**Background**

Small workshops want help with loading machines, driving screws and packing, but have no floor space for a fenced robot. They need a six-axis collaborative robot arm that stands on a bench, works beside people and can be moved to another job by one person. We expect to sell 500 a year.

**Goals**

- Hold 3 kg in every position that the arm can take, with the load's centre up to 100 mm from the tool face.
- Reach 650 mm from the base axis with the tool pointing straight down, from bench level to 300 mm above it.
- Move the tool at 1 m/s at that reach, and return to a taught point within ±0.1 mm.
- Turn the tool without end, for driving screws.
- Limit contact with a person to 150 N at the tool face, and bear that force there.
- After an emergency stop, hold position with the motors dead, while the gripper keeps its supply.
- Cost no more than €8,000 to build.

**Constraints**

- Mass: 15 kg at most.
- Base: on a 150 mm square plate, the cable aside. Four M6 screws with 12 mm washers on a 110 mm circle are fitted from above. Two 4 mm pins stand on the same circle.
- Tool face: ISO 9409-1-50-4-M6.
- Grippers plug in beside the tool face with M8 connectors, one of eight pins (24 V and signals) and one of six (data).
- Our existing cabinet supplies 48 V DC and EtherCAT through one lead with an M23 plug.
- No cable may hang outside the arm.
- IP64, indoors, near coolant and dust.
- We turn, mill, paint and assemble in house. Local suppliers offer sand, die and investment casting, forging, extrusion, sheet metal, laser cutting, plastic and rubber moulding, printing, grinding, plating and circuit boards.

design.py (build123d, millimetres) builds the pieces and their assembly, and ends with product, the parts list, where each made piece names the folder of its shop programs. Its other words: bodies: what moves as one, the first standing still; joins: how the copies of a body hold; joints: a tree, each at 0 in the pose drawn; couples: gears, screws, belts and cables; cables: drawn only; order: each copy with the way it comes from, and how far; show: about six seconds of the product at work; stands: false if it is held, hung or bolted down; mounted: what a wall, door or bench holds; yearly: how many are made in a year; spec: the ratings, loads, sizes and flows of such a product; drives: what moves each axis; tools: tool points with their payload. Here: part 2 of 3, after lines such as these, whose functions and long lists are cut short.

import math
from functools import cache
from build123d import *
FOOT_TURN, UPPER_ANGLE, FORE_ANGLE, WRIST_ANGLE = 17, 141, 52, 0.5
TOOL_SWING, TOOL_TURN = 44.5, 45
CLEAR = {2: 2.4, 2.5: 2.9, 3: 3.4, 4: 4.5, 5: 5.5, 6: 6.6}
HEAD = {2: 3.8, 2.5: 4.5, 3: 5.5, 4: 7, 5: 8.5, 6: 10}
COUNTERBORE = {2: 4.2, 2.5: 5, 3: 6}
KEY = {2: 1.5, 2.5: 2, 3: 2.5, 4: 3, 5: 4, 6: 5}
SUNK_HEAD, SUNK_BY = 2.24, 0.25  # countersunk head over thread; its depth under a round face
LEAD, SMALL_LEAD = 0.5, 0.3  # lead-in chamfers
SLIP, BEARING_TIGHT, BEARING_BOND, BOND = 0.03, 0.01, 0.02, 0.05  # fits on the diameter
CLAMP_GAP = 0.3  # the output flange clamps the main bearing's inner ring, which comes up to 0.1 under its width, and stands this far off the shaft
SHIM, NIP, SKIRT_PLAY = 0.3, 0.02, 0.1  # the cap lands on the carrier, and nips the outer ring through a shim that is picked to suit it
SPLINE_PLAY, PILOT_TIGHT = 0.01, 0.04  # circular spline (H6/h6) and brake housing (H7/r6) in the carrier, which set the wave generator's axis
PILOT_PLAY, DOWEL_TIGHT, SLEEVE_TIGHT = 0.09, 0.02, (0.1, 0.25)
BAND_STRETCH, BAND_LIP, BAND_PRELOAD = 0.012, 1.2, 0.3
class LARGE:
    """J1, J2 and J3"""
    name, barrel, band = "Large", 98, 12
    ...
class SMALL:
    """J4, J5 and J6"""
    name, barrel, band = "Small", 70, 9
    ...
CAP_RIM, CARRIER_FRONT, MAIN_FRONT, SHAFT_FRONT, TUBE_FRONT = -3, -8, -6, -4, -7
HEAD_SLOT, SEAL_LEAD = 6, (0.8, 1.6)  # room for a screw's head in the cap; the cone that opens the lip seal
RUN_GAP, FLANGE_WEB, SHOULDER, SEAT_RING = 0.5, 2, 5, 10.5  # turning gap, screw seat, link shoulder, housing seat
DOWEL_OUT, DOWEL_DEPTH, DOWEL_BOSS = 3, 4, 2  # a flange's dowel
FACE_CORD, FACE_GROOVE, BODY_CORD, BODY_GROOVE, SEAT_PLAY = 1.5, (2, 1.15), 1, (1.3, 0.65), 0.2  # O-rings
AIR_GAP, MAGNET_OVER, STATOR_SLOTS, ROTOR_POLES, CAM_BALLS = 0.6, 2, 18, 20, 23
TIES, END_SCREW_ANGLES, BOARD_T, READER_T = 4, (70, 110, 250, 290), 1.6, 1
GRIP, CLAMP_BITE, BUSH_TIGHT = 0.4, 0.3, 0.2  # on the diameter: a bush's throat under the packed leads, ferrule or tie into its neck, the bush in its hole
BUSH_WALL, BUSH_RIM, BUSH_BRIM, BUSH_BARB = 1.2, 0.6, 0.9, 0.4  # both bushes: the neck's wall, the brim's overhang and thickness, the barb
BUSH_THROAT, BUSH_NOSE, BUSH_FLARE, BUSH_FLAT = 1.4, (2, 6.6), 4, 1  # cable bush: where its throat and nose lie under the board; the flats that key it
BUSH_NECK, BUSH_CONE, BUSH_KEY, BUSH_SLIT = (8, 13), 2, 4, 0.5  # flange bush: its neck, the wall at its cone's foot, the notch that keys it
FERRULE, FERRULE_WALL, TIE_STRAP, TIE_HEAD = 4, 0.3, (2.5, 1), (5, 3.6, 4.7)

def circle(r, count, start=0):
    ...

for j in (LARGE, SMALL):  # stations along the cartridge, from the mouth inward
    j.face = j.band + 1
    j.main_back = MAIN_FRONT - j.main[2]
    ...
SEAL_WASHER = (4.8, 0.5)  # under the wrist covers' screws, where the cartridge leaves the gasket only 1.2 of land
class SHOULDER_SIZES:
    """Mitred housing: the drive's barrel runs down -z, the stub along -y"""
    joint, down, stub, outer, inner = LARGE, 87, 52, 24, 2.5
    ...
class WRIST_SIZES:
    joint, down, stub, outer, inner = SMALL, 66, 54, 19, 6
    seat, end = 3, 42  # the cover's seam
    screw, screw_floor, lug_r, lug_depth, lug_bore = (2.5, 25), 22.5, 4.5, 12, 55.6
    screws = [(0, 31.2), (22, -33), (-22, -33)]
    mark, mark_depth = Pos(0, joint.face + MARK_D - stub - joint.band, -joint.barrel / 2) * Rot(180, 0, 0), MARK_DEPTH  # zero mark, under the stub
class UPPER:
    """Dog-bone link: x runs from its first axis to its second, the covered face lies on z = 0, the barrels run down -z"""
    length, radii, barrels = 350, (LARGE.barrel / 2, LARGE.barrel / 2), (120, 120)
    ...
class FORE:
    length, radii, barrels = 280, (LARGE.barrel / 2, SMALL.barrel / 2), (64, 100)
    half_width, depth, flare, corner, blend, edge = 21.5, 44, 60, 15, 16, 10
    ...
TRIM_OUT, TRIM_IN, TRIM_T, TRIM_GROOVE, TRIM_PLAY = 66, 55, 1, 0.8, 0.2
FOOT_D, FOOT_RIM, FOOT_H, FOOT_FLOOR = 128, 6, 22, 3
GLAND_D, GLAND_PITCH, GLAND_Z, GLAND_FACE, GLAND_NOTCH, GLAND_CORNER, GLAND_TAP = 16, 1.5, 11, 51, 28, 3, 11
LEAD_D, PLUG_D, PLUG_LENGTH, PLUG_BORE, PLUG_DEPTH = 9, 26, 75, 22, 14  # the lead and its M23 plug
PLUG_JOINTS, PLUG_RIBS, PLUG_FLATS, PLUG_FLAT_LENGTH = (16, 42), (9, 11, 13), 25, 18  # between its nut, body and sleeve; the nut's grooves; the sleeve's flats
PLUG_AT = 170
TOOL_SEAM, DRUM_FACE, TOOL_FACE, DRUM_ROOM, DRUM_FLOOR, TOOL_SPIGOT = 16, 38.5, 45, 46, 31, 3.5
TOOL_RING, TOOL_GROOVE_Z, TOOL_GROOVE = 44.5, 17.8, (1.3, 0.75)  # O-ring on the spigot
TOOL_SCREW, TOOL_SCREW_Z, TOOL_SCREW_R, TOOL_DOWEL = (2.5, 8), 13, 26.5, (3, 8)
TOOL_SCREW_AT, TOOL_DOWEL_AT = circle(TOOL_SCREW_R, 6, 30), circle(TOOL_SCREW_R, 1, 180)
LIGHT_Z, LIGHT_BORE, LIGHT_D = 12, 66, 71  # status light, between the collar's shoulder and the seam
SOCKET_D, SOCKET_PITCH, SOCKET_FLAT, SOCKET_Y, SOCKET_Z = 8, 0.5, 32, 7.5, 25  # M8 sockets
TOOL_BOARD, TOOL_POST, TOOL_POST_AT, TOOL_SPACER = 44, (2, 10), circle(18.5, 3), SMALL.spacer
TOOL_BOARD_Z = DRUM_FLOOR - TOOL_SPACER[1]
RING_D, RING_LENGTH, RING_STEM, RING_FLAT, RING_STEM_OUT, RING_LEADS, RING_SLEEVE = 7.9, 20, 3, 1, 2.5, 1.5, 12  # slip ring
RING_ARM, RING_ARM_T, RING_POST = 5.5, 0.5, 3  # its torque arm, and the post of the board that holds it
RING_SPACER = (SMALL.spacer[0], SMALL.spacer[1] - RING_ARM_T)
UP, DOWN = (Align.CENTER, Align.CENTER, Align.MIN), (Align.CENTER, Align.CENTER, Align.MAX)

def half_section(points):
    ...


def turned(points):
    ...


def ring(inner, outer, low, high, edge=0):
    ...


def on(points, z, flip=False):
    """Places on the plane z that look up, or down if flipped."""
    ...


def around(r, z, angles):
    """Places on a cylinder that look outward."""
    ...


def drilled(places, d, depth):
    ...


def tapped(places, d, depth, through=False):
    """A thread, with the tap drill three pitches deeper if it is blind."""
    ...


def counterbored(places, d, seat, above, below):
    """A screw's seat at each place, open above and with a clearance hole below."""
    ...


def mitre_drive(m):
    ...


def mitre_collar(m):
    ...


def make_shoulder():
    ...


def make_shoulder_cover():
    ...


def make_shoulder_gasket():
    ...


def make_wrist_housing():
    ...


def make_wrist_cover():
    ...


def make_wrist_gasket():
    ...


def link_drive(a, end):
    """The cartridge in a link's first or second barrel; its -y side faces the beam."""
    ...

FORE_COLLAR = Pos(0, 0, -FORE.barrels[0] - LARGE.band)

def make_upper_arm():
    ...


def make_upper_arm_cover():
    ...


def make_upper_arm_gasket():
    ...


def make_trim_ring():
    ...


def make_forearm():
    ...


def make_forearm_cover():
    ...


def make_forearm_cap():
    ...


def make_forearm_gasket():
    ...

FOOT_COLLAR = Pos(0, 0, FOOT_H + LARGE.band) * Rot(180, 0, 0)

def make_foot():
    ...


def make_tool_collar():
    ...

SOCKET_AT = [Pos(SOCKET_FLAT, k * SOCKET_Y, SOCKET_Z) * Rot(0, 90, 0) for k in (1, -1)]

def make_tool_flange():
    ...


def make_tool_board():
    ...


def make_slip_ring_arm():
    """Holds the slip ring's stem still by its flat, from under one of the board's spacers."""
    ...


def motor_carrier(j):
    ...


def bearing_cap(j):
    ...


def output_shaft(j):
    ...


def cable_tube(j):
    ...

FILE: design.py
def output_flange_profile(j):
    """The lip seal runs on its journal, which is hard anodised; the journal's end clamps the main bearing's inner ring. The rim of its bore takes the flange bush."""
    rim, journal, recess, bore, floor = (j.pilot - PILOT_PLAY) / 2, j.seal[0] / 2, (j.main[0] + SLIP) / 2, j.board_hole / 2 + 1, SHAFT_FRONT + CLAMP_GAP
    return [(bore, floor), (recess, floor), (recess, MAIN_FRONT, SMALL_LEAD), (journal - SEAL_LEAD[0], MAIN_FRONT), (journal, MAIN_FRONT + SEAL_LEAD[1]), (journal, RUN_GAP),
            (rim, RUN_GAP, SMALL_LEAD), (rim, j.face, LEAD), (j.flange_pocket[1] / 2, j.face), (j.flange_pocket[0] / 2, FLANGE_WEB + 3), (j.flange_pocket[0] / 2, FLANGE_WEB),
            (j.board_hole / 2, FLANGE_WEB, SMALL_LEAD), (j.board_hole / 2, FLANGE_WEB - BOARD_T), (bore, FLANGE_WEB - BOARD_T)]


def output_flange(j):
    with BuildPart() as flange:
        revolve(half_section(output_flange_profile(j)), Axis.Z)
        revolve(half_section(ring(j.face_ring + FACE_CORD - FACE_GROOVE[0], j.face_ring + FACE_CORD + FACE_GROOVE[0], j.face - FACE_GROOVE[1], j.face)), Axis.Z, mode=Mode.SUBTRACT)
        drilled(on(j.flange_at, FLANGE_WEB), CLEAR[j.flange_screw[0]], FLANGE_WEB - SHAFT_FRONT)
        drilled(on(j.shaft_dowel_at, FLANGE_WEB), j.shaft_dowel[0] + DOWEL_TIGHT, FLANGE_WEB - SHAFT_FRONT)
        drilled(on([(j.flange_dowel_r, 0)], j.face), j.flange_dowel[0] - DOWEL_TIGHT, j.face - RUN_GAP)
        drilled(on([(0, j.board_hole / 2)], FLANGE_WEB), BUSH_KEY, FLANGE_WEB - SHAFT_FRONT)  # notch for the flange bush's key
        tapped(around(j.pilot / 2, j.collar_screw_z, j.collar_angles), j.collar_screw[0], j.collar_screw[1] - 2)
    return flange.part


def rotor_shaft_profile(j):
    seat, step, rotor, bore = (j.bearing[0] + BEARING_TIGHT) / 2, j.bearing_ring / 2 - 0.2, (j.rotor_bore - SLIP) / 2, j.shaft_bore / 2
    seal, seal_floor, rest, rest_floor = j.tube_seal[1] / 2, j.spline_front - j.tube_seal[2], (j.tube_bearing[1] + BEARING_BOND) / 2, j.shaft_back + j.tube_bearing[2]
    return [(bore, seal_floor), (seal, seal_floor), (seal, j.spline_front, SMALL_LEAD), (seat, j.spline_front, LEAD), (seat, j.wall_back), (step, j.wall_back), (step, j.rotor_front + 1.5),
            (rotor + 1, j.rotor_front + 1.5), (rotor + 1, j.rotor_front), (rotor, j.rotor_front), (rotor, j.rotor_back, LEAD), (step, j.rotor_back), (step, j.rear_bearing),
            (seat, j.rear_bearing), (seat, j.shaft_back, SMALL_LEAD), (rest, j.shaft_back, SMALL_LEAD), (rest, rest_floor), (bore, rest_floor)]


def drive_flat(j, low, high, play=0):
    """The sliver that a flat takes off the rotor shaft, and that the cam and the brake's hub fill."""
    return Solid.make_cylinder(j.bearing[0] / 2 + 0.2, high - low, Plane.XY.offset(low)).split(Plane.YZ.offset(j.flat + play), Keep.TOP)


def rotor_shaft(j):
    with BuildPart() as shaft:
        revolve(half_section(rotor_shaft_profile(j)), Axis.Z)
        add([drive_flat(j, j.front_bearing, j.spline_front), drive_flat(j, j.shaft_back, j.rear_back)], mode=Mode.SUBTRACT)
    return shaft.part


def brake_housing_profile(j):
    """Its spigot is turned in one chucking with the rear bearing's seat, and goes into the warmed carrier without play. The rim at its end centres the encoders' reader."""
    seat, spigot, pocket, rim, end = j.bearing_seat, (j.end_pilot + PILOT_TIGHT) / 2, j.brake / 2 + 0.05, (j.board + BOND) / 2, j.reader - READER_T
    return [(seat, j.rear_bearing, SMALL_LEAD), (seat + 2, j.rear_bearing), (seat + 2, j.floor_front), (spigot, j.floor_front, LEAD), (spigot, j.carrier_back), (j.end_d / 2, j.carrier_back),
            (j.end_d / 2, end, SMALL_LEAD), (rim, end, SMALL_LEAD), (rim, j.reader), (pocket, j.reader, SMALL_LEAD), (pocket, j.floor_back), (seat - 1.2, j.floor_back),
            (seat - 1.2, j.rear_back), (seat, j.rear_back)]


def brake_housing(j):
    with BuildPart() as housing:
        revolve(half_section(brake_housing_profile(j)), Axis.Z)
        with Locations((0, 0, j.floor_back)):  # fingers reach the motor's and the brake's plugs through this slot
            Box(2 * j.end_d, j.plug_slot, j.floor_back - j.board_z, align=DOWN, mode=Mode.SUBTRACT)
        with BuildSketch(Plane.XY.offset(j.floor_back)):  # the motor's plug passes this notch
            with Locations((j.lead_r + j.lead_notch / 2, 0)):
                SlotCenterToCenter(j.lead_notch, j.lead_notch)
        extrude(amount=j.floor_front - j.floor_back, mode=Mode.SUBTRACT)
        tapped(on(j.brake_at, j.floor_front), j.brake_screw[0], j.floor_front - j.floor_back, through=True)
        tapped(on(j.post_at, j.reader, True), j.post_screw[0], j.post_screw[1] - BOARD_T - j.spacer[1])
        tapped(around((j.end_pilot + PILOT_TIGHT) / 2, j.end_screw_z, END_SCREW_ANGLES), j.end_screw[0], (j.end_pilot - j.brake) / 2 + 1, through=True)
    return housing.part


def drive_board(j):
    with BuildPart() as board:
        with BuildSketch():
            Circle(j.board / 2)
            Circle(j.board_hole / 2, mode=Mode.SUBTRACT)
            with PolarLocations(j.board_hole / 2, 2):  # the flats that key the cable bush
                Rectangle(2 * BUSH_FLAT, j.board_hole)
            with Locations(*j.post_at):
                Circle(j.post_screw[0] / 2 + 0.1, mode=Mode.SUBTRACT)
            with Locations(*[(x, mouth + j.peg_back) for mouth in j.sockets["power"][1:] for x in j.peg_x]):
                Circle(j.peg / 2, mode=Mode.SUBTRACT)
        extrude(amount=BOARD_T)
    return board.part


def cable_bush(j):
    """Slid over the leads before their plugs are fitted, and snapped into the board. A ferrule crimps its nose onto them, its flats keep it from turning, and its flare leads them off."""
    hole, seat, back, top, (root, tip) = j.board_hole / 2, (j.board_hole + BUSH_TIGHT) / 2, j.board_z + BUSH_THROAT, j.board_top - BUSH_BRIM, (j.board_z + z for z in BUSH_NOSE)
    mouth = j.throat + BUSH_FLARE - math.sqrt(BUSH_FLARE ** 2 - (back - top) ** 2)
    with BuildPart() as bush:
        with BuildSketch(Plane.XZ):
            with BuildLine():
                RadiusArc((j.throat, back), (mouth, top), -BUSH_FLARE)
                Polyline((mouth, top), (hole + BUSH_RIM, top), (hole + BUSH_RIM, j.board_top), (seat, j.board_top), (seat, j.board_z), (hole + BUSH_BARB, j.board_z),
                         (hole - 1.5, root), (j.neck, root), (j.neck, tip), (j.throat + SMALL_LEAD, tip), (j.throat, tip - LEAD), (j.throat, back))
            make_face()
        revolve(axis=Axis.Z)
        with BuildSketch(Plane.XY.offset(j.board_top)):
            with PolarLocations(hole, 2):
                Rectangle(2 * BUSH_FLAT - BUSH_TIGHT, j.board_hole)
        extrude(amount=root - j.board_top, mode=Mode.SUBTRACT)
    return bush.part


def flange_bush(j):
    """Opened at its slit round the threaded leads, and snapped into the output flange with its key in the notch. A tie draws its neck onto them; they twist inside its cone."""
    hole, seat, under, brim, (root, tip) = j.board_hole / 2, (j.board_hole + BUSH_TIGHT) / 2, FLANGE_WEB - BOARD_T, FLANGE_WEB + BUSH_BRIM, BUSH_NECK
    foot, bead = under - BUSH_WALL, j.neck + BUSH_BARB
    with BuildPart() as bush:
        revolve(half_section([(hole - BUSH_CONE, foot), (hole - BUSH_RIM, foot), (hole + BUSH_BARB, under), (seat, under), (seat, FLANGE_WEB), (hole + BUSH_RIM, FLANGE_WEB),
                              (hole + BUSH_RIM, brim), (j.neck, root), (j.neck, tip - 1), (bead, tip - LEAD), (bead, tip), (j.throat, tip, SMALL_LEAD), (j.throat, root),
                              (hole - BUSH_CONE, FLANGE_WEB)]), Axis.Z)
        with Locations((0, hole, under)):
            Cylinder((BUSH_KEY - BUSH_TIGHT) / 2, brim - under, align=UP)
        with Locations((0, 0, foot)):
            Box(BUSH_SLIT, j.board_hole, tip - foot, align=(Align.CENTER, Align.MAX, Align.MIN), mode=Mode.SUBTRACT)
    return bush.part


def band_profile(j):
    """As moulded. Stretched over the collar, the whole section moves out until it is flush with the barrel, and its lip is bent back by the face of the barrel's mouth."""
    bore, r, shift = j.collar / 2, j.barrel / 2, round(BAND_STRETCH * j.collar / 2, 1)
    stretched = [(bore, j.band), (bore, BAND_LIP), (r - 1.5, -BAND_PRELOAD), (r - 0.4, -BAND_PRELOAD), (bore + 1.2, BAND_LIP), (r, BAND_LIP), (r, j.band)]
    return [(at - shift, z) for at, z in stretched]


def band(j):
    with BuildPart() as rubber:
        revolve(half_section(band_profile(j)), Axis.Z)
    return rubber.part


def make_large_motor_carrier():
    return motor_carrier(LARGE)


def make_small_motor_carrier():
    return motor_carrier(SMALL)


def make_large_bearing_cap():
    return bearing_cap(LARGE)


def make_small_bearing_cap():
    return bearing_cap(SMALL)


def make_large_output_shaft():
    return output_shaft(LARGE)


def make_small_output_shaft():
    return output_shaft(SMALL)


def make_large_cable_tube():
    return cable_tube(LARGE)


def make_small_cable_tube():
    return cable_tube(SMALL)


def make_large_output_flange():
    return output_flange(LARGE)


def make_small_output_flange():
    return output_flange(SMALL)


def make_large_rotor_shaft():
    return rotor_shaft(LARGE)


def make_small_rotor_shaft():
    return rotor_shaft(SMALL)


def make_large_brake_housing():
    return brake_housing(LARGE)


def make_small_brake_housing():
    return brake_housing(SMALL)


def make_large_drive_board():
    return drive_board(LARGE)


def make_small_drive_board():
    return drive_board(SMALL)


def make_large_cable_bush():
    return cable_bush(LARGE)


def make_small_cable_bush():
    return cable_bush(SMALL)


def make_large_flange_bush():
    return flange_bush(LARGE)


def make_small_flange_bush():
    return flange_bush(SMALL)


def make_large_band():
    return band(LARGE)


def make_small_band():
    return band(SMALL)


# ---- Bought parts of a cartridge
def make_circular_spline(j):
    with BuildPart() as spline:
        revolve(half_section(ring(1.002 * j.teeth_d, j.spline - SPLINE_PLAY, j.spline_back, j.spline_front, SMALL_LEAD)), Axis.Z)
        drilled(on(j.spline_at, j.spline_front), CLEAR[j.spline_screw[0]], j.spline_width)
    return spline.part


def make_flexspline(j):
    r, t, z, boss = 0.4965 * j.teeth_d, j.cup_wall, j.cup_face, j.boss / 2
    with BuildPart() as cup:
        revolve(half_section([(j.cup_bore / 2, z), (boss, z), (boss, z - t / 2), (r - t / 2, z - t / 2, 3.5 * t), (r - t / 2, j.spline_front + t), (r, j.spline_front), (r, j.spline_back),
                              (r - 1.5 * t, j.spline_back), (r - 1.5 * t, z - 1.5 * t, 3 * t), (boss, z - 1.5 * t), (boss, j.boss_back), (j.cup_bore / 2, j.boss_back)]), Axis.Z)
        drilled(on(j.cup_at, z), CLEAR[j.cup_screw[0]], z - j.boss_back)
        drilled(on(j.cup_dowel_at, z), j.cup_dowel[0] + DOWEL_TIGHT, z - j.boss_back)
    return cup.part


def make_wave_generator(j):
    # A bored cam in its thin ball bearing; its ellipse of a few tenths and the splines' teeth aren't drawn
    bore, hub, ball, track, middle = j.bearing[0] / 2 - 0.01, j.bearing_ring / 2 - 0.2, 0.07 * j.teeth_d, 0.41 * j.teeth_d, j.spline_front - j.spline_width / 2
    with BuildPart() as cam:
        revolve(half_section([(bore, j.spline_front), (track - 0.4 * ball, j.spline_front), (track - 0.4 * ball, middle), (track + 0.4 * ball, middle), (track + 0.4 * ball, j.spline_front),
                              (0.475 * j.teeth_d, j.spline_front), (0.475 * j.teeth_d, j.spline_back + 0.3), (hub, j.spline_back + 0.3), (hub, j.front_bearing), (bore, j.front_bearing)]), Axis.Z)
        with Locations(*on(circle(track, CAM_BALLS, 5), middle + 0.2)):
            Sphere(ball / 2)
        add(drive_flat(j, j.front_bearing, j.spline_front, SLIP))
    return cam.part


def make_main_outer_ring(j):
    """The V is the rollers' track, the groove the seam of the split ring."""
    (_, outside, width), track, roller = j.main, j.main_pitch / 2 + 0.25, 0.707 * j.main_roller
    r, middle = outside / 2, width / 2
    return turned([(track, 0), (r, 0, 0.05 * width), (r, 0.48 * width), (r - 0.4, 0.48 * width), (r - 0.4, 0.52 * width), (r, 0.52 * width), (r, width, 0.05 * width),
                   (track, width), (track, middle + roller), (track + roller, middle), (track, middle - roller)])


def make_main_inner_ring(j):
    # The row of crossed rollers is one ridge on this ring
    (bore, _, width), pitch, roller = j.main, j.main_pitch / 2, 0.707 * j.main_roller
    track, middle = pitch - 0.25, width / 2
    return turned([(bore / 2, 0, 0.05 * width), (track, 0), (track, middle - roller), (pitch, middle - roller), (pitch + roller, middle), (pitch, middle + roller),
                   (track, middle + roller), (track, width), (bore / 2, width, 0.05 * width)])


def make_bearing_outer_ring(size, inner_ring):
    return turned(ring(inner_ring + 0.5, size[1], 0, size[2]))


def make_bearing_inner_ring(size, inner_ring):
    return turned(ring(size[0], inner_ring, 0, size[2]))


def make_lip_seal(bore, outside, width):
    """Its back lies on z = 0, and it opens downward, toward the grease."""
    lip, seat, wall = bore / 2, outside / 2 + 0.05, (outside - bore) / 12
    return turned([(lip + wall, 0), (seat, 0), (seat, -width), (seat - wall, -width), (seat - wall, -wall), (lip + 1.8 * wall, -wall), (lip + 1.2 * wall, 0.5 - width), (lip, 1 - width)])


def make_stator(j):
    with BuildPart() as stack:
        revolve(half_section(ring(j.stator_bore, j.stator, j.stack_back, j.stack_front)), Axis.Z)
        with Locations((0, 0, j.stack_front)):
            with PolarLocations(j.stator_bore / 2, STATOR_SLOTS):
                Box(2.4, 1.2, j.stack, align=DOWN, mode=Mode.SUBTRACT)
    return stack.part


def make_windings(j):
    inner, outer, edge = j.stator_bore / 2 + 1.3, j.stator / 2 - j.stator_rim, 0.3 * j.winding
    with BuildPart() as coils:
        for z, way in ((j.stack_front, 1), (j.stack_back, -1)):
            revolve(half_section([(inner, z), (outer, z), (outer, z + way * j.winding, edge), (inner, z + way * j.winding, edge)]), Axis.Z)
    return coils.part


def make_rotor(j):
    with BuildPart() as rotor:
        revolve(half_section(ring(j.rotor_bore, j.stator_bore - 2 * AIR_GAP, j.rotor_back, j.rotor_front)), Axis.Z)
        with Locations((0, 0, j.rotor_front)):
            with PolarLocations(j.stator_bore / 2 - AIR_GAP, ROTOR_POLES):
                Box(4, 0.5, j.rotor_front - j.rotor_back, align=DOWN, mode=Mode.SUBTRACT)
    return rotor.part


def make_brake(j):
    bore, slot, recess, z = j.bearing_ring / 2 + 0.5, j.brake_screw_r - 1.8, j.bearing[1] / 2 + 1, j.floor_back
    with BuildPart() as brake:
        revolve(half_section([(bore, z), (j.brake / 2, z, SMALL_LEAD), (j.brake / 2, j.brake_back), (recess, j.brake_back), (recess, j.hub_back + 0.5), (bore, j.hub_back + 0.5),
                              (bore, z - 2.9), (slot, z - 2.9), (slot, z - 1.2), (bore, z - 1.2)]), Axis.Z)
        counterbored(on(j.brake_at, z - j.brake_grip, True), j.brake_screw[0], COUNTERBORE[j.brake_screw[0]], j.brake_length, j.brake_grip)
    return brake.part


def make_brake_disc(j):
    """Its hub and both encoder rings slip on and are bonded, so that nothing squeezes the thin bearing of the cable tube; the flat carries the brake's torque."""
    bore, hub, disc, z = j.hub_bore / 2, j.bearing_ring / 2 - 0.2, j.brake_screw_r - 2.3, j.floor_back
    with BuildPart() as rotor:
        revolve(half_section([(bore, j.rear_back), (hub, j.rear_back), (hub, z - 1.3), (disc, z - 1.3), (disc, z - 2.8), (hub, z - 2.8), (hub, j.hub_back), (bore, j.hub_back)]), Axis.Z)
        add(drive_flat(j, j.hub_back, j.rear_back, SLIP))
    return rotor.part


def make_motor_ring(j):
    bore, track = j.hub_bore / 2, j.bearing[0] / 2 + 1.5
    return turned([(bore, j.hub_back), (j.bearing[1] / 2 + 0.5, j.hub_back), (j.bearing[1] / 2 + 0.5, j.tracks), (track, j.tracks), (track, j.shaft_back), (bore, j.shaft_back)])


def make_output_ring(j):
    """Its hub is bonded on the cable tube against the bearing's inner ring, which sets its gap to the reader."""
    bore, hub, disc = (j.tube + BEARING_TIGHT + BEARING_BOND) / 2, j.tube_ring / 2, j.bearing[0] / 2 + 1
    return turned([(bore, j.shaft_back), (hub, j.shaft_back), (hub, j.shaft_back - 0.3), (disc, j.shaft_back - 0.3), (disc, j.tracks), (hub, j.tracks), (hub, j.tube_back), (bore, j.tube_back)])


def make_reader(j):
    with BuildPart() as reader:
        revolve(half_section(ring(j.reader_hole, j.board, j.reader - READER_T, j.reader)), Axis.Z)
        with Locations((0, 0, j.reader)):
            with PolarLocations(j.brake / 2 - 2.5, 2):
                Box(j.board, j.plug_slot, READER_T, align=(Align.MIN, Align.CENTER, Align.MAX), mode=Mode.SUBTRACT)
        drilled(on(j.post_at, j.reader), j.post_screw[0] + 0.2, READER_T)
    return reader.part


def make_spacer(d, outside, length):
    return turned(ring(d + 0.2, outside, 0, length))


def make_shim(j):
    return turned(ring(j.shim, j.main[1], 0, SHIM))


def make_ferrule(j):
    """As crimped."""
    bore = 2 * j.neck - CLAMP_BITE
    return turned(ring(bore, bore + 2 * FERRULE_WALL, -FERRULE / 2, FERRULE / 2))


def make_cable_tie(j):
    """Drawn tight, its tail cut off."""
    bore, (width, thickness) = 2 * j.neck - CLAMP_BITE, TIE_STRAP
    with BuildPart() as tie:
        revolve(half_section(ring(bore, bore + 2 * thickness, -width / 2, width / 2)), Axis.Z)
        with Locations((0, bore / 2 + 0.6 * thickness)):
            Box(*TIE_HEAD, align=(Align.CENTER, Align.MIN, Align.CENTER))
    return tie.part


def make_o_ring(bore, cord):
    with BuildPart() as rubber:
        Torus((bore + cord) / 2, cord / 2)
    return rubber.part


def make_slip_ring():
    """The capsule lies in the last cable tube, and turns with it."""
    r, bore = RING_D / 2, RING_STEM / 2 + 0.05
    return turned([(bore, 0), (r, 0), (r, RING_LENGTH, LEAD), (0, RING_LENGTH), (0, RING_LENGTH - 1.5), (bore, RING_LENGTH - 1.5)])


def make_slip_ring_stem():
    with BuildPart() as stem:
        revolve(half_section([(0, -RING_STEM_OUT), (RING_STEM / 2, -RING_STEM_OUT, SMALL_LEAD), (RING_STEM / 2, RING_LENGTH - 1.6), (0, RING_LENGTH - 1.6)]), Axis.Z)
        with Locations((RING_FLAT, 0, 0)):
            Box(RING_STEM, RING_STEM, RING_STEM_OUT, align=(Align.MIN, Align.CENTER, Align.MAX), mode=Mode.SUBTRACT)
    return stem.part


def make_slip_ring_sleeve():
    """Stretched over the capsule and squeezed into the tube, from which the two can be pushed out again."""
    return turned(ring(RING_D - SLEEVE_TIGHT[0], SMALL.tube_bore + SLEEVE_TIGHT[1], RING_LENGTH - RING_SLEEVE - LEAD, RING_LENGTH - LEAD))


# ---- Other bought parts
@cache
def make_screw(d, length, sunk=False):
    """ISO 4762, or ISO 10642 if sunk."""
    top, head = (0, [(SUNK_HEAD * d / 2, 0), (d / 2, (1 - SUNK_HEAD) * d / 2)]) if sunk else (d, [(HEAD[d] / 2, d, 0.1 * d), (HEAD[d] / 2, 0), (d / 2, 0)])
    with BuildPart() as screw:
        revolve(half_section([(0, top), *head, (d / 2, -length), (0, -length)]), Axis.Z)
        with BuildSketch(Plane.XY.offset(top)):
            RegularPolygon((KEY[d] - 0.5 * sunk) / 2, 6, major_radius=False)
        extrude(amount=-d / 2, mode=Mode.SUBTRACT)
    return screw.part


def make_dowel(d, length):
    return turned([(0, 0), (d / 2, 0, SMALL_LEAD), (d / 2, length, SMALL_LEAD), (0, length)])


def make_light_ring():
    bore, r = (LIGHT_BORE + BOND) / 2, LIGHT_D / 2
    return turned([(bore, LIGHT_Z), (r, LIGHT_Z, LEAD), (r, TOOL_SEAM, LEAD), (bore, TOOL_SEAM)])


def make_socket():
    with BuildPart() as shell:
        revolve(half_section(ring(6, SOCKET_D, -6, 10)), Axis.Z)
        with BuildSketch():
            RegularPolygon(5, 6, major_radius=False)
            Circle(3, mode=Mode.SUBTRACT)
        extrude(amount=2.5)
    return shell.part


def make_socket_insert(pins):
    with BuildPart() as insert:
        revolve(half_section(ring(0, 6.05, -6, 9)), Axis.Z)
        drilled(on([(0, 0), *circle(1.8, pins - 1)], 9), 0.7, 4)
    return insert.part


def make_gland():
    with BuildPart() as gland:
        revolve(half_section([(LEAD_D / 2, -8), (GLAND_D / 2, -8), (GLAND_D / 2, 0), (7.6, 0), (7.6, 19), (9.4, 19), (9.4, 22), (7.6, 25), (LEAD_D / 2, 25)]), Axis.Z)
        for low, high in ((0, 3.5), (5.5, 19)):
            with BuildSketch(Plane.XY.offset(low)):
                RegularPolygon(9.5, 6, major_radius=False, rotation=30)
                Circle(LEAD_D / 2, mode=Mode.SUBTRACT)
            extrude(amount=high - low)
    return gland.part


def make_plug():
    r, (nut, sleeve) = PLUG_D / 2, PLUG_JOINTS
    with BuildPart() as shell:
        revolve(half_section([(0, 0), (r - 0.5, 0, 1.5), (r - 0.5, nut), (r - 2, nut), (r - 2, nut + 1.5), (r - 0.5, nut + 1.5), (r - 0.5, sleeve), (r - 2, sleeve), (r - 2, sleeve + 1),
                              (r, sleeve + 1, LEAD), (r, PLUG_LENGTH, 1), (PLUG_BORE / 2, PLUG_LENGTH), (PLUG_BORE / 2, PLUG_LENGTH - PLUG_DEPTH), (0, PLUG_LENGTH - PLUG_DEPTH)]), Axis.Z)
        add([turned(ring(PLUG_D - 2, PLUG_D, z, z + 1)) for z in PLUG_RIBS], mode=Mode.SUBTRACT)
        with Locations((0, 0, PLUG_LENGTH)):
            with PolarLocations(PLUG_FLATS / 2, 4, 45):
                Box(PLUG_D, PLUG_D, PLUG_FLAT_LENGTH, align=(Align.MIN, Align.CENTER, Align.MAX), mode=Mode.SUBTRACT)
    return shell.part


def make_plug_insert():
    face = PLUG_LENGTH - PLUG_DEPTH / 2
    with BuildPart() as insert:
        revolve(half_section(ring(0, PLUG_BORE + BOND, PLUG_LENGTH - PLUG_DEPTH, face)), Axis.Z)
        drilled(on(circle(7, 4, 45), face), 2.5, 5)  # MOTOR, SAFE, LOGIC and their return
        drilled(on(circle(2.5, 4), face), 1, 5)  # the bus
    return insert.part


def make_seal_washer(d):
    return turned(ring(d, SEAL_WASHER[0], 0, SEAL_WASHER[1]))


# ---- Where the links and cartridges stand
def heading(angle):
    return Vector(math.cos(math.radians(angle)), 0, math.sin(math.radians(angle)))


def frame(origin, y, z):
    return Plane(origin, x_dir=y.cross(z), z_dir=z).location


FRONT = Vector(0, -1, 0)
SHOULDER_POINT = Vector(0, 0, FOOT_H + LARGE.band + SHOULDER_SIZES.down)
ELBOW_POINT = SHOULDER_POINT + heading(UPPER_ANGLE) * UPPER.length
UPPER_FACE, FORE_FACE = SHOULDER_SIZES.stub + LARGE.band + UPPER.barrels[0], SHOULDER_SIZES.stub - FORE.barrels[0]
WRIST_POINT = ELBOW_POINT + heading(FORE_ANGLE) * FORE.length + FRONT * (FORE_FACE + FORE.barrels[1] + SMALL.band + WRIST_SIZES.stub)
HAND_POINT = WRIST_POINT + heading(WRIST_ANGLE) * (WRIST_SIZES.down + SMALL.band + WRIST_SIZES.stub)
TOOL_WAY = heading(WRIST_ANGLE - 90) * math.cos(math.radians(TOOL_SWING)) + FRONT * math.sin(math.radians(TOOL_SWING))

AT_FOOT, AT_SHOULDER = Rot(0, 0, FOOT_TURN), Pos(SHOULDER_POINT)
AT_UPPER = Plane(SHOULDER_POINT + FRONT * UPPER_FACE, x_dir=heading(UPPER_ANGLE), z_dir=FRONT).location
AT_FORE = Plane(ELBOW_POINT + FRONT * FORE_FACE, x_dir=heading(FORE_ANGLE), z_dir=-FRONT).location
AT_WRISTS = [frame(WRIST_POINT, FRONT, -heading(WRIST_ANGLE)), frame(HAND_POINT, heading(WRIST_ANGLE), -TOOL_WAY)]
AT_TOOL = AT_WRISTS[1] * mitre_drive(WRIST_SIZES) * Rot(0, 0, TOOL_TURN)

SIZES = [LARGE] * 3 + [SMALL] * 3
DRIVES = [AT_SHOULDER * mitre_drive(SHOULDER_SIZES), AT_UPPER * link_drive(UPPER, 0), AT_UPPER * link_drive(UPPER, 1), AT_FORE * link_drive(FORE, 1),
          *[at * mitre_drive(WRIST_SIZES) for at in AT_WRISTS]]
OUTPUTS = [AT_FOOT * FOOT_COLLAR, AT_SHOULDER * mitre_collar(SHOULDER_SIZES), AT_FORE * FORE_COLLAR, *[at * mitre_collar(WRIST_SIZES) for at in AT_WRISTS], AT_TOOL]
AT_GLAND = AT_FOOT * around(GLAND_FACE, GLAND_Z, [90])[0]
AT_PLUG = AT_FOOT * around(PLUG_AT, PLUG_D / 2, [90])[0]
AT_RING_ARM = DRIVES[5] * Rot(0, 0, 45 + 90 * RING_POST)
WRIST_SEATS = [at * p for at in AT_WRISTS for p in on(WRIST_SIZES.screws, WRIST_SIZES.screw_floor)]
CLAMPS = ("cable bush", "ferrule", "flange bush", "cable tie")
GEAR_SET, ELBOW, ELBOW_RATIO = ("circular spline", "flexspline", "wave generator"), 2, 80  # J3 has a faster gear in the large cartridge

@cache
def kit(j):
    """A cartridge's parts: the side of the joint that each turns with, its shape, and its places."""
    here, bearings, tube_rest = [Pos()], [Pos(0, 0, j.wall_back), Pos(0, 0, j.rear_back)], [Pos(0, 0, j.shaft_back)]
    return {
        "motor carrier": ("case", motor_carrier(j), here),
        "bearing cap": ("case", bearing_cap(j), here),
        "brake housing": ("case", brake_housing(j), here),
        "drive board": ("case", drive_board(j), [Pos(0, 0, j.board_z) * Rot(0, 180, 0)]),
        "cable bush": ("case", cable_bush(j), here),
        "ferrule": ("case", make_ferrule(j), [Pos(0, 0, j.board_z + sum(BUSH_NOSE) / 2)]),
        "shim ring": ("case", make_shim(j), [Pos(0, 0, MAIN_FRONT)]),
        "circular spline": ("case", make_circular_spline(j), here),
        "main outer ring": ("case", make_main_outer_ring(j), [Pos(0, 0, j.main_back)]),
        "bearing outer ring": ("case", make_bearing_outer_ring(j.bearing, j.bearing_ring), bearings),
        "lip seal": ("case", make_lip_seal(*j.seal), [Pos(0, 0, -1)]),
        "stator": ("case", make_stator(j), here),
        "windings": ("case", make_windings(j), here),
        "brake": ("case", make_brake(j), here),
        "encoder reader": ("case", make_reader(j), here),
        "spacer": ("case", make_spacer(j.post_screw[0], *j.spacer), on(j.post_at, j.board_z)),
        "body O-ring": ("case", make_o_ring(j.body_ring, BODY_CORD), [Pos(0, 0, j.groove)]),
        "mount dowel": ("case", make_dowel(*j.mount_dowel), on(j.dowel_at, j.seat - j.mount_dowel[1] / 2)),
        "mount screw": ("case", make_screw(*j.mount_screw), on(j.mount_at, CAP_RIM)),
        "tie screw": ("case", make_screw(*j.tie_screw), on(j.tie_at, CAP_RIM)),
        "spline screw": ("case", make_screw(*j.spline_screw), on(j.spline_at, j.spline_front)),
        "end screw": ("case", make_screw(*j.end_screw, True), around(j.body / 2 - SUNK_BY, j.end_screw_z, END_SCREW_ANGLES)),
        "brake screw": ("case", make_screw(*j.brake_screw), on(j.brake_at, j.floor_back - j.brake_grip, True)),
        "board screw": ("case", make_screw(*j.post_screw), on(j.post_at, j.board_top, True)),
        "rotor shaft": ("rotor", rotor_shaft(j), here),
        "rotor": ("rotor", make_rotor(j), here),
        "bearing inner ring": ("rotor", make_bearing_inner_ring(j.bearing, j.bearing_ring), bearings),
        "tube seal": ("rotor", make_lip_seal(*j.tube_seal), on([(0, 0)], j.spline_front - j.tube_seal[2], True)),
        "tube bearing outer ring": ("rotor", make_bearing_outer_ring(j.tube_bearing, j.tube_ring), tube_rest),
        "wave generator": ("rotor", make_wave_generator(j), here),
        "brake disc": ("rotor", make_brake_disc(j), here),
        "motor encoder ring": ("rotor", make_motor_ring(j), here),
        "output shaft": ("output", output_shaft(j), here),
        "cable tube": ("output", cable_tube(j), here),
        "output flange": ("output", output_flange(j), here),
        "band": ("output", band(j), here),
        "flange bush": ("output", flange_bush(j), here),
        "cable tie": ("output", make_cable_tie(j), [Pos(0, 0, sum(BUSH_NECK) / 2)]),
        "flexspline": ("output", make_flexspline(j), here),
        "main inner ring": ("output", make_main_inner_ring(j), [Pos(0, 0, j.main_back)]),
        "output encoder ring": ("output", make_output_ring(j), here),
        "tube bearing inner ring": ("output", make_bearing_inner_ring(j.tube_bearing, j.tube_ring), tube_rest),
        "face O-ring": ("output", make_o_ring(j.face_ring, FACE_CORD), [Pos(0, 0, j.face - FACE_GROOVE[1] / 2)]),
        "flange dowel": ("output", make_dowel(*j.flange_dowel), on([(j.flange_dowel_r, 0)], j.face + DOWEL_OUT - j.flange_dowel[1])),
        "shaft dowel": ("output", make_dowel(*j.shaft_dowel), on(j.shaft_dowel_at, j.shaft_dowel_end)),
        "cup dowel": ("output", make_dowel(*j.cup_dowel), on(j.cup_dowel_at, j.cup_dowel_end, True)),
        "cup screw": ("output", make_screw(*j.cup_screw), on(j.cup_at, j.boss_back, True)),
        "flange screw": ("output", make_screw(*j.flange_screw), on(j.flange_at, FLANGE_WEB)),
        "collar screw": ("output", make_screw(*j.collar_screw, True), around(j.collar / 2 - SUNK_BY, j.collar_screw_z, j.collar_angles)),
    }


def places(k, part):
    """Where joint k has that part; in the last joint the slip ring's arm and a shorter spacer take the place of the harness's clamps and of one spacer."""
    side, _, spots = kit(SIZES[k])[part]
    return [(OUTPUTS if side == "output" else DRIVES)[k] * spot for n, spot in enumerate(spots) if k < 5 or (part not in CLAMPS and (part, n) != ("spacer", RING_POST))]


def fitted(j, part):
    return [place * kit(j)[part][1] for k in range(6) if SIZES[k] is j and not (k == ELBOW and part in GEAR_SET) for place in places(k, part)]


def elbow_gear(part):
    return places(ELBOW, part)[0] * kit(LARGE)[part][1]


if __name__ == "__main__":
    wrist_housing, wrist_cover, wrist_gasket, trim_ring, socket = make_wrist_housing(), make_wrist_cover(), make_wrist_gasket(), make_trim_ring(), make_socket()
    assembly = Compound(children=[
        AT_FOOT * make_foot(),  # Foot-1
        AT_GLAND * make_gland(),  # Cable gland-1
        AT_PLUG * make_plug(),  # Lead plug-1
        AT_PLUG * make_plug_insert(),  # Lead plug insert-1
        AT_SHOULDER * make_shoulder(),  # Shoulder-1
        AT_SHOULDER * make_shoulder_cover(),  # Shoulder cover-1
        AT_SHOULDER * make_shoulder_gasket(),  # Shoulder gasket-1
        *[AT_SHOULDER * p * make_screw(*SHOULDER_SIZES.screw) for p in on(SHOULDER_SIZES.screws, SHOULDER_SIZES.screw_floor)],  # Shoulder cover screw
        AT_UPPER * make_upper_arm(),  # Upper arm-1
        AT_UPPER * make_upper_arm_cover(),  # Upper arm cover-1
        AT_UPPER * make_upper_arm_gasket(),  # Upper arm gasket-1
        *[AT_UPPER * Pos(x, 0, -TRIM_GROOVE) * trim_ring for x in (0, UPPER.length)],  # Trim ring
        *[AT_UPPER * p * make_screw(*UPPER.screw) for p in on(UPPER.screws[:4], UPPER.screw_floor)],  # Lower cover screw
        *[AT_UPPER * p * make_screw(*UPPER.screw) for p in on(UPPER.screws[4:], UPPER.screw_floor)],  # Elbow cover screw
        AT_FORE * make_forearm(),  # Forearm-1
        AT_FORE * make_forearm_cover(),  # Forearm cover-1
        AT_FORE * make_forearm_cap(),  # Forearm cap-1
        AT_FORE * make_forearm_gasket(),  # Forearm gasket-1
        *[AT_FORE * p * make_screw(*FORE.screw) for p in on(FORE.screws, FORE.screw_floor)],  # Forearm cover screw
        *[AT_FORE * p * make_screw(*FORE.screw) for p in on(FORE.cap_screws, FORE.screw_floor)],  # Forearm cap screw
        *[at * wrist_housing for at in AT_WRISTS],  # Wrist housing
        *[at * wrist_cover for at in AT_WRISTS],  # Wrist cover
        *[at * wrist_gasket for at in AT_WRISTS],  # Wrist gasket
        *[at * make_seal_washer(WRIST_SIZES.screw[0]) for at in WRIST_SEATS],  # Wrist cover washer
        *[at * Pos(0, 0, SEAL_WASHER[1]) * make_screw(*WRIST_SIZES.screw) for at in WRIST_SEATS],  # Wrist cover screw
        AT_TOOL * Pos(0, 0, SMALL.tube_back) * make_slip_ring(),  # Slip ring-1
        AT_TOOL * Pos(0, 0, SMALL.tube_back) * make_slip_ring_sleeve(),  # Slip ring sleeve-1
        AT_RING_ARM * Pos(0, 0, SMALL.tube_back) * make_slip_ring_stem(),  # Slip ring stem-1
        AT_RING_ARM * Pos(0, 0, SMALL.board_z + RING_SPACER[1]) * make_slip_ring_arm(),  # Slip ring arm-1
        DRIVES[5] * on(SMALL.post_at, SMALL.board_z)[RING_POST] * make_spacer(SMALL.post_screw[0], *RING_SPACER),  # Slip ring spacer-1
        AT_TOOL * Pos(0, 0, TOOL_GROOVE_Z) * make_o_ring(TOOL_RING, BODY_CORD),  # Tool O-ring-1
        AT_TOOL * make_tool_collar(),  # Tool collar-1
        AT_TOOL * make_tool_flange(),  # Tool flange-1
        AT_TOOL * make_light_ring(),  # Light ring-1
        AT_TOOL * on(TOOL_DOWEL_AT, TOOL_SEAM - TOOL_DOWEL[1] / 2)[0] * make_dowel(*TOOL_DOWEL),  # Tool dowel-1
        *[AT_TOOL * p * make_screw(*TOOL_SCREW) for p in on(TOOL_SCREW_AT, TOOL_SCREW_Z, True)],  # Tool screw
        AT_TOOL * Pos(0, 0, TOOL_BOARD_Z) * Rot(180, 0, 0) * make_tool_board(),  # Tool board-1
        *[AT_TOOL * p * kit(SMALL)["spacer"][1] for p in on(TOOL_POST_AT, TOOL_BOARD_Z)],  # Tool board spacer
        *[AT_TOOL * p * make_screw(*TOOL_POST) for p in on(TOOL_POST_AT, TOOL_BOARD_Z - BOARD_T, True)],  # Tool board screw
        AT_TOOL * SOCKET_AT[0] * socket,  # Signal socket-1
        AT_TOOL * SOCKET_AT[0] * make_socket_insert(8),  # Signal socket insert-1
        AT_TOOL * SOCKET_AT[1] * socket,  # Bus socket-1
        AT_TOOL * SOCKET_AT[1] * make_socket_insert(6),  # Bus socket insert-1
        *fitted(LARGE, "motor carrier"),  # Large motor carrier
        *fitted(LARGE, "bearing cap"),  # Large bearing cap
        *fitted(LARGE, "brake housing"),  # Large brake housing
        *fitted(LARGE, "drive board"),  # Large drive board
        *fitted(LARGE, "cable bush"),  # Large cable bush
        *fitted(LARGE, "ferrule"),  # Large ferrule
        *fitted(LARGE, "shim ring"),  # Large shim ring
        *fitted(LARGE, "circular spline"),  # Large circular spline
        *fitted(LARGE, "main outer ring"),  # Large main outer ring
        *fitted(LARGE, "bearing outer ring"),  # Large bearing outer ring
        *fitted(LARGE, "lip seal"),  # Large lip seal
        *fitted(LARGE, "stator"),  # Large stator
        *fitted(LARGE, "windings"),  # Large windings
        *fitted(LARGE, "brake"),  # Large brake
        *fitted(LARGE, "encoder reader"),  # Large encoder reader
        *fitted(LARGE, "spacer"),  # Large spacer
        *fitted(LARGE, "body O-ring"),  # Large body O-ring
        *fitted(LARGE, "mount dowel"),  # Large mount dowel
        *fitted(LARGE, "mount screw"),  # Large mount screw
        *fitted(LARGE, "tie screw"),  # Large tie screw
        *fitted(LARGE, "spline screw"),  # Large spline screw
        *fitted(LARGE, "end screw"),  # Large end screw
        *fitted(LARGE, "brake screw"),  # Large brake screw
        *fitted(LARGE, "board screw"),  # Large board screw
        *fitted(LARGE, "rotor shaft"),  # Large rotor shaft
        *fitted(LARGE, "rotor"),  # Large rotor
        *fitted(LARGE, "bearing inner ring"),  # Large bearing inner ring
        *fitted(LARGE, "tube seal"),  # Large tube seal
        *fitted(LARGE, "tube bearing outer ring"),  # Large tube bearing outer ring
        *fitted(LARGE, "wave generator"),  # Large wave generator
        *fitted(LARGE, "brake disc"),  # Large brake disc
        *fitted(LARGE, "motor encoder ring"),  # Large motor encoder ring
        *fitted(LARGE, "output shaft"),  # Large output shaft
        *fitted(LARGE, "cable tube"),  # Large cable tube
        *fitted(LARGE, "output flange"),  # Large output flange
        *fitted(LARGE, "band"),  # Large band
        *fitted(LARGE, "flange bush"),  # Large flange bush
        *fitted(LARGE, "cable tie"),  # Large cable tie
        *fitted(LARGE, "flexspline"),  # Large flexspline
        *fitted(LARGE, "main inner ring"),  # Large main inner ring
        *fitted(LARGE, "output encoder ring"),  # Large output encoder ring
        *fitted(LARGE, "tube bearing inner ring"),  # Large tube bearing inner ring
        *fitted(LARGE, "face O-ring"),  # Large face O-ring
        *fitted(LARGE, "flange dowel"),  # Large flange dowel
        *fitted(LARGE, "shaft dowel"),  # Large shaft dowel
        *fitted(LARGE, "cup dowel"),  # Large cup dowel
        *fitted(LARGE, "cup screw"),  # Large cup screw
        *fitted(LARGE, "flange screw"),  # Large flange screw
        *fitted(LARGE, "collar screw"),  # Large collar screw
        elbow_gear("circular spline"),  # Elbow circular spline-1
        elbow_gear("flexspline"),  # Elbow flexspline-1
        elbow_gear("wave generator"),  # Elbow wave generator-1
        *fitted(SMALL, "motor carrier"),  # Small motor carrier
        *fitted(SMALL, "bearing cap"),  # Small bearing cap
        *fitted(SMALL, "brake housing"),  # Small brake housing
        *fitted(SMALL, "drive board"),  # Small drive board
        *fitted(SMALL, "cable bush"),  # Small cable bush
        *fitted(SMALL, "ferrule"),  # Small ferrule
        *fitted(SMALL, "shim ring"),  # Small shim ring
        *fitted(SMALL, "circular spline"),  # Small circular spline
        *fitted(SMALL, "main outer ring"),  # Small main outer ring
        *fitted(SMALL, "bearing outer ring"),  # Small bearing outer ring
        *fitted(SMALL, "lip seal"),  # Small lip seal
        *fitted(SMALL, "stator"),  # Small stator
        *fitted(SMALL, "windings"),  # Small windings
        *fitted(SMALL, "brake"),  # Small brake
        *fitted(SMALL, "encoder reader"),  # Small encoder reader
        *fitted(SMALL, "spacer"),  # Small spacer
        *fitted(SMALL, "body O-ring"),  # Small body O-ring
        *fitted(SMALL, "mount dowel"),  # Small mount dowel
        *fitted(SMALL, "mount screw"),  # Small mount screw
        *fitted(SMALL, "tie screw"),  # Small tie screw
        *fitted(SMALL, "spline screw"),  # Small spline screw
        *fitted(SMALL, "end screw"),  # Small end screw
        *fitted(SMALL, "brake screw"),  # Small brake screw
        *fitted(SMALL, "board screw"),  # Small board screw
        *fitted(SMALL, "rotor shaft"),  # Small rotor shaft
        *fitted(SMALL, "rotor"),  # Small rotor
        *fitted(SMALL, "bearing inner ring"),  # Small bearing inner ring
        *fitted(SMALL, "tube seal"),  # Small tube seal
        *fitted(SMALL, "tube bearing outer ring"),  # Small tube bearing outer ring
        *fitted(SMALL, "wave generator"),  # Small wave generator
        *fitted(SMALL, "brake disc"),  # Small brake disc
        *fitted(SMALL, "motor encoder ring"),  # Small motor encoder ring
        *fitted(SMALL, "output shaft"),  # Small output shaft
        *fitted(SMALL, "cable tube"),  # Small cable tube
        *fitted(SMALL, "output flange"),  # Small output flange
        *fitted(SMALL, "band"),  # Small band
        *fitted(SMALL, "flange bush"),  # Small flange bush
        *fitted(SMALL, "cable tie"),  # Small cable tie
        *fitted(SMALL, "flexspline"),  # Small flexspline
        *fitted(SMALL, "main inner ring"),  # Small main inner ring
        *fitted(SMALL, "output encoder ring"),  # Small output encoder ring
        *fitted(SMALL, "tube bearing inner ring"),  # Small tube bearing inner ring
        *fitted(SMALL, "face O-ring"),  # Small face O-ring
        *fitted(SMALL, "flange dowel"),  # Small flange dowel
        *fitted(SMALL, "shaft dowel"),  # Small shaft dowel
        *fitted(SMALL, "cup dowel"),  # Small cup dowel
        *fitted(SMALL, "cup screw"),  # Small cup screw
        *fitted(SMALL, "flange screw"),  # Small flange screw
        *fitted(SMALL, "collar screw"),  # Small collar screw
    ])

# ---- The product
DARK, ORANGE = "#38332f paint", "#e0662a paint"
CAST, BAR, STRONG, STAINLESS = "aluminium A356", "aluminium 6061-T6", "aluminium 7075-T6", "stainless steel 303"
TUBE, SPONGE = "stainless steel 304", "foam"  # the sponge is closed-cell silicone, self-adhesive on its underside
LINKS = ["foot", "shoulder", "upper arm", "forearm", "wrist 1", "wrist 2", "tool"]
AXES = ["J1 base", "J2 shoulder", "J3 elbow", "J4 wrist 1", "J5 wrist 2", "J6 tool"]
CASE_LINK, OUTPUT_LINK = [1, 2, 2, 3, 4, 5], [0, 1, 3, 4, 5, 6]  # the link that holds each drive, and the one on its flange
HOUSINGS = ["Shoulder-1", "Upper arm-1", "Upper arm-1", "Forearm-1", "Wrist housing-1", "Wrist housing-2"]
COLLARS = ["Foot-1", "Shoulder-1", "Forearm-1", "Wrist housing-1", "Wrist housing-2", "Tool collar-1"]
TRAVEL, ELBOW_TRAVEL, PAYLOAD, COLLISION = 360, 160, 3, 150  # degrees, kg, and the newtons of the highest collision limit


def numbered(name, count, first=1):
    return [f"{name}-{n}" for n in range(first, first + count)]


def named(k, *parts):
    """The copies of these parts in joint k."""
    return [c for part in parts for c in ([f"Elbow {part}-1"] if k == ELBOW and part in GEAR_SET else
                                          numbered(f"{SIZES[k].name} {part}", len(places(k, part)), 1 + k % 3 * len(kit(SIZES[k])[part][2])))]


def one(k, part):
    return named(k, part)[0]


def point(place, x=0, y=0, z=0):
    return [round(v, 3) for v in (place * Pos(x, y, z)).position]


def way(place, x=0, y=0, z=1):
    return [round(v, 6) for v in ((place * Pos(x, y, z)).position - place.position).normalized()]


def made(name, material, finish):
    return {name: {"folder": name.lower().replace(" ", "_"), "material": material, "finish": finish}}


def bought(what, material, finish, grams):
    return {"bought": what, "material": material, "finish": finish, "grams": grams}


def cap_screw(size, finish="blackened steel", standard="ISO4762"):
    return {"bought": f"{standard} M{size[0]}x{size[1]}", "finish": finish}


def hard_dowel(d, length):
    return bought(f"hardened dowel pin {d} m6 x {length}, steel, ISO 8734", "bearing steel", "ground steel", round(0.0062 * d * d * length, 1))


def spacer(d, outside, length):
    return bought(f"aluminium round spacer M{d} x {length}, plain, outside {outside}", BAR, "aluminium", 0.2)


def cartridge_pieces(j, gear, motor, main, bearing, brake, grams):
    encoder, n = f"dual magnetic ring encoder {j.board}, absolute 19 bit on the output with a non-volatile turn counter, 17 bit on the motor, 3.3 V 0.05 A", j.name
    tube_bearing = "thin section ball bearing {} x {} x {}, sealed, radial, clearance C3".format(*j.tube_bearing)
    parts = {
        "circular spline": bought(gear, "cast iron", "grey steel", grams[0]), "flexspline": bought(gear, "alloy steel", "bright steel", grams[1]),
        "wave generator": bought(gear, "bearing steel", "bright steel", grams[2]),
        "stator": bought(motor, "laminated silicon steel", "steel", grams[3]), "windings": bought(motor, "copper, potted", "copper", grams[4]),
        "rotor": bought(motor, "steel ring with neodymium magnets", "nickel", grams[5]),
        "main outer ring": bought(main, "bearing steel", "ground steel", grams[6]), "main inner ring": bought(main, "bearing steel", "ground steel", grams[7]),
        "bearing outer ring": {"bought": bearing}, "bearing inner ring": {"bought": bearing},
        "tube bearing outer ring": bought(tube_bearing, "bearing steel", "ground steel", grams[14]), "tube bearing inner ring": bought(tube_bearing, "bearing steel", "ground steel", grams[15]),
        "brake": bought(brake, "mild steel S235", "zinc steel", grams[8]), "brake disc": bought(brake, "steel hub, disc with linings", "blackened steel", grams[9]),
        "encoder reader": bought(encoder, "FR4", "blue plastic", grams[10]), "motor encoder ring": bought(encoder, "steel with bonded ferrite", "blackened steel", grams[11]),
        "output encoder ring": bought(encoder, "steel with bonded ferrite", "blackened steel", grams[12]),
        "lip seal": bought("rotary shaft seal {} x {} x {}, type G, nbr".format(*j.seal), "rubber NBR", "black rubber", grams[13]),
        "tube seal": bought("rotary shaft seal {} x {} x {}, type G, nbr".format(*j.tube_seal), "rubber NBR", "black rubber", grams[16]),
        "shim ring": bought(f"bearing shim ring {j.shim} x {j.main[1]} x {SHIM}, picked in steps of 0.01", "spring steel", "bright steel", grams[17]),
        "ferrule": bought(f"crimp ferrule for cable, bore {math.ceil(2 * j.neck)}, {FERRULE} long, tinned copper", "copper", "tin", 0.2),
        "cable tie": {**bought(f"cable tie {TIE_STRAP[0]} x 100, nylon, 80 N", "pa66", "natural white nylon", 0.3), "flexible": True},
        "spacer": spacer(j.post_screw[0], *j.spacer), "shaft dowel": hard_dowel(*j.shaft_dowel), "cup dowel": hard_dowel(*j.cup_dowel),
        "body O-ring": {"bought": f"ORING {j.body_ring}x{BODY_CORD}"}, "face O-ring": {"bought": f"ORING {j.face_ring}x{FACE_CORD}"},
        "mount dowel": {"bought": "ISO2338 {}x{}".format(*j.mount_dowel)}, "flange dowel": {"bought": "ISO2338 {}x{}".format(*j.flange_dowel)},
        "mount screw": cap_screw(j.mount_screw), "tie screw": cap_screw(j.tie_screw), "spline screw": cap_screw(j.spline_screw), "cup screw": cap_screw(j.cup_screw),
        "brake screw": cap_screw(j.brake_screw), "board screw": cap_screw(j.post_screw), "flange screw": cap_screw(j.flange_screw),
        "end screw": cap_screw(j.end_screw, standard="ISO10642"), "collar screw": cap_screw(j.collar_screw, standard="ISO10642")}
    return {**made(f"{n} motor carrier", STRONG, "aluminium"), **made(f"{n} bearing cap", STRONG, "aluminium"), **made(f"{n} brake housing", STRONG, "aluminium"),
            **made(f"{n} output shaft", STRONG, "aluminium"), **made(f"{n} output flange", STRONG, "hard anodised aluminium"), **made(f"{n} rotor shaft", STAINLESS, "stainless steel"),
            **made(f"{n} cable tube", TUBE, "chrome"), **made(f"{n} cable bush", "rubber NBR", "black rubber"), **made(f"{n} flange bush", "rubber NBR", "black rubber"),
            **made(f"{n} drive board", "FR4", "green"), **made(f"{n} band", "rubber NBR", "black rubber"), **{f"{n} {part}": entry for part, entry in parts.items()}}


def socket_pieces(name, what):
    thread = {"male": True, "d": SOCKET_D, "pitch": SOCKET_PITCH, "from": [0, 0, 0], "to": [0, 0, -6]}
    return {name: {**bought(what, "brass", "nickel", 4), "threads": [thread]}, f"{name} insert": bought(what, "PA6", "black plastic", 1)}


LEAD_PLUG = "circular cable plug M23, hybrid power and Ethernet, 60 V 30 A"
ELBOW_REDUCER = f"strain wave reducer, high-torque cup component set 20, {ELBOW_RATIO} to 1, 61 N m continuous, peak 96 N m, 160 N m momentarily, bored cam"
SLIP_RING = f"miniature capsule slip ring {RING_D} mm for 100BASE-TX Ethernet, two screened pairs and four ways of 60 V 1 A, gold on gold, 300 rpm"
pieces = {
    **made("Foot", BAR, DARK), **made("Shoulder", CAST, DARK), **made("Shoulder cover", CAST, DARK), **made("Shoulder gasket", SPONGE, "black rubber"),
    **made("Upper arm", CAST, DARK), **made("Upper arm cover", CAST, DARK), **made("Upper arm gasket", SPONGE, "black rubber"), **made("Trim ring", "ABS", "#e0662a plastic"),
    **made("Forearm", CAST, ORANGE), **made("Forearm cover", CAST, ORANGE), **made("Forearm cap", CAST, ORANGE), **made("Forearm gasket", SPONGE, "#a8441c rubber"),
    **made("Wrist housing", CAST, ORANGE), **made("Wrist cover", CAST, ORANGE), **made("Wrist gasket", SPONGE, "#a8441c rubber"),
    **made("Tool collar", BAR, "aluminium"), **made("Tool flange", BAR, "aluminium"), **made("Tool board", "FR4", "green"),
    **made("Slip ring arm", "PET", "white plastic"),
    "Cable gland": {"bought": f"GLAND M{GLAND_D}", "finish": "nickel"},
    "Lead plug": bought(LEAD_PLUG, "brass", "nickel", 126), "Lead plug insert": bought(LEAD_PLUG, "PA6", "#8c2a1c plastic", 4),
    "Shoulder cover screw": cap_screw(SHOULDER_SIZES.screw), "Lower cover screw": cap_screw(UPPER.screw), "Elbow cover screw": cap_screw(UPPER.screw, "stainless steel"),
    "Forearm cover screw": cap_screw(FORE.screw), "Forearm cap screw": cap_screw(FORE.screw, "stainless steel"), "Wrist cover screw": cap_screw(WRIST_SIZES.screw),
    "Wrist cover washer": bought("sealing washer {} x {} x {}, soft aluminium, captive".format(WRIST_SIZES.screw[0], *SEAL_WASHER), "aluminium 1050", "aluminium", 0.02),
    "Slip ring": bought(SLIP_RING, "PC", "black plastic", 2), "Slip ring stem": bought(SLIP_RING, "brass", "gold", 1), "Slip ring spacer": spacer(SMALL.post_screw[0], *RING_SPACER),
    "Slip ring sleeve": bought(f"silicone tube 7 x 8.5, {RING_SLEEVE} long", "silicone", "white rubber", 0.3), "Tool dowel": {"bought": "ISO2338 {}x{}".format(*TOOL_DOWEL)},
    "Light ring": bought("addressable RGB LED strip in clear silicone, 4 x 2.5, 24 V 1 W", "silicone", "clear", 3),
    "Tool screw": cap_screw(TOOL_SCREW), "Tool board screw": cap_screw(TOOL_POST), "Tool board spacer": spacer(TOOL_POST[0], *TOOL_SPACER),
    "Tool O-ring": {"bought": f"ORING {TOOL_RING}x{BODY_CORD}"},
    "Elbow circular spline": bought(ELBOW_REDUCER, "cast iron", "grey steel", 130), "Elbow flexspline": bought(ELBOW_REDUCER, "alloy steel", "bright steel", 56),
    "Elbow wave generator": bought(ELBOW_REDUCER, "bearing steel", "bright steel", 75),
    **socket_pieces("Signal socket", "circular connector M8 A, 8 pins, panel, front mount, 30 V, 1.5 A"),
    **socket_pieces("Bus socket", "circular connector M8, 6 pins, panel, front mount, 30 V, 1.5 A"),
    **cartridge_pieces(LARGE, "strain wave reducer, high-torque cup component set 20, 120 to 1, 64 N m continuous, peak 113 N m, 190 N m momentarily, bored cam",
                       "frameless torque motor 70 x 10, bore 40, 0.75 N m, 11.6 A, 6000 rpm, 48 V", "crossed roller bearing 50 x 80 x 13, split outer ring, 20.9 kN", "BEARING 6805",
                       "spring-applied hollow brake 0.9 N m, 48 V 8 W, 56 x 12", (130, 56, 75, 89, 103, 72, 157, 113, 140, 22, 8, 15, 4, 6, 2, 1.4, 1, 2.8)),
    **cartridge_pieces(SMALL, "strain wave reducer, high-torque cup component set 14, 80 to 1, 10 N m, peak 30 N m, 60 N m momentarily, bored cam",
                       "frameless torque motor 50 x 8, bore 26, 0.25 N m, 3.4 A, 5000 rpm, 48 V", "crossed roller bearing 30 x 55 x 10, split outer ring, 8.36 kN", "BEARING 6803",
                       "spring-applied hollow brake 0.3 N m, 48 V 5 W, 39 x 9", (45, 18, 27, 40, 43, 33, 71, 49, 48, 8, 4, 9, 2, 3, 1.2, 0.7, 0.5, 1.8)),
}

bodies = {
    "foot": ["Foot-1", "Cable gland-1", "Lead plug-1", "Lead plug insert-1"],
    "shoulder": ["Shoulder-1", "Shoulder cover-1", "Shoulder gasket-1", *numbered("Shoulder cover screw", 3)],
    "upper arm": ["Upper arm-1", "Upper arm cover-1", "Upper arm gasket-1", *numbered("Trim ring", 2), *numbered("Lower cover screw", 4), *numbered("Elbow cover screw", 4)],
    "forearm": ["Forearm-1", "Forearm cover-1", "Forearm cap-1", "Forearm gasket-1", *numbered("Forearm cover screw", 8), *numbered("Forearm cap screw", 3)],
    "wrist 1": ["Wrist housing-1", "Wrist cover-1", "Wrist gasket-1", *numbered("Wrist cover screw", 3), *numbered("Wrist cover washer", 3)],
    "wrist 2": ["Wrist housing-2", "Wrist cover-2", "Wrist gasket-2", *numbered("Wrist cover screw", 3, 4), *numbered("Wrist cover washer", 3, 4),
                "Slip ring stem-1", "Slip ring arm-1", "Slip ring spacer-1"],
    "tool": ["Tool collar-1", "Tool flange-1", "Tool board-1", "Tool O-ring-1", "Tool dowel-1", "Light ring-1", "Slip ring-1", "Slip ring sleeve-1", "Signal socket-1", "Signal socket insert-1",
             "Bus socket-1", "Bus socket insert-1", *numbered("Tool screw", 6), *numbered("Tool board screw", 3), *numbered("Tool board spacer", 3)]}
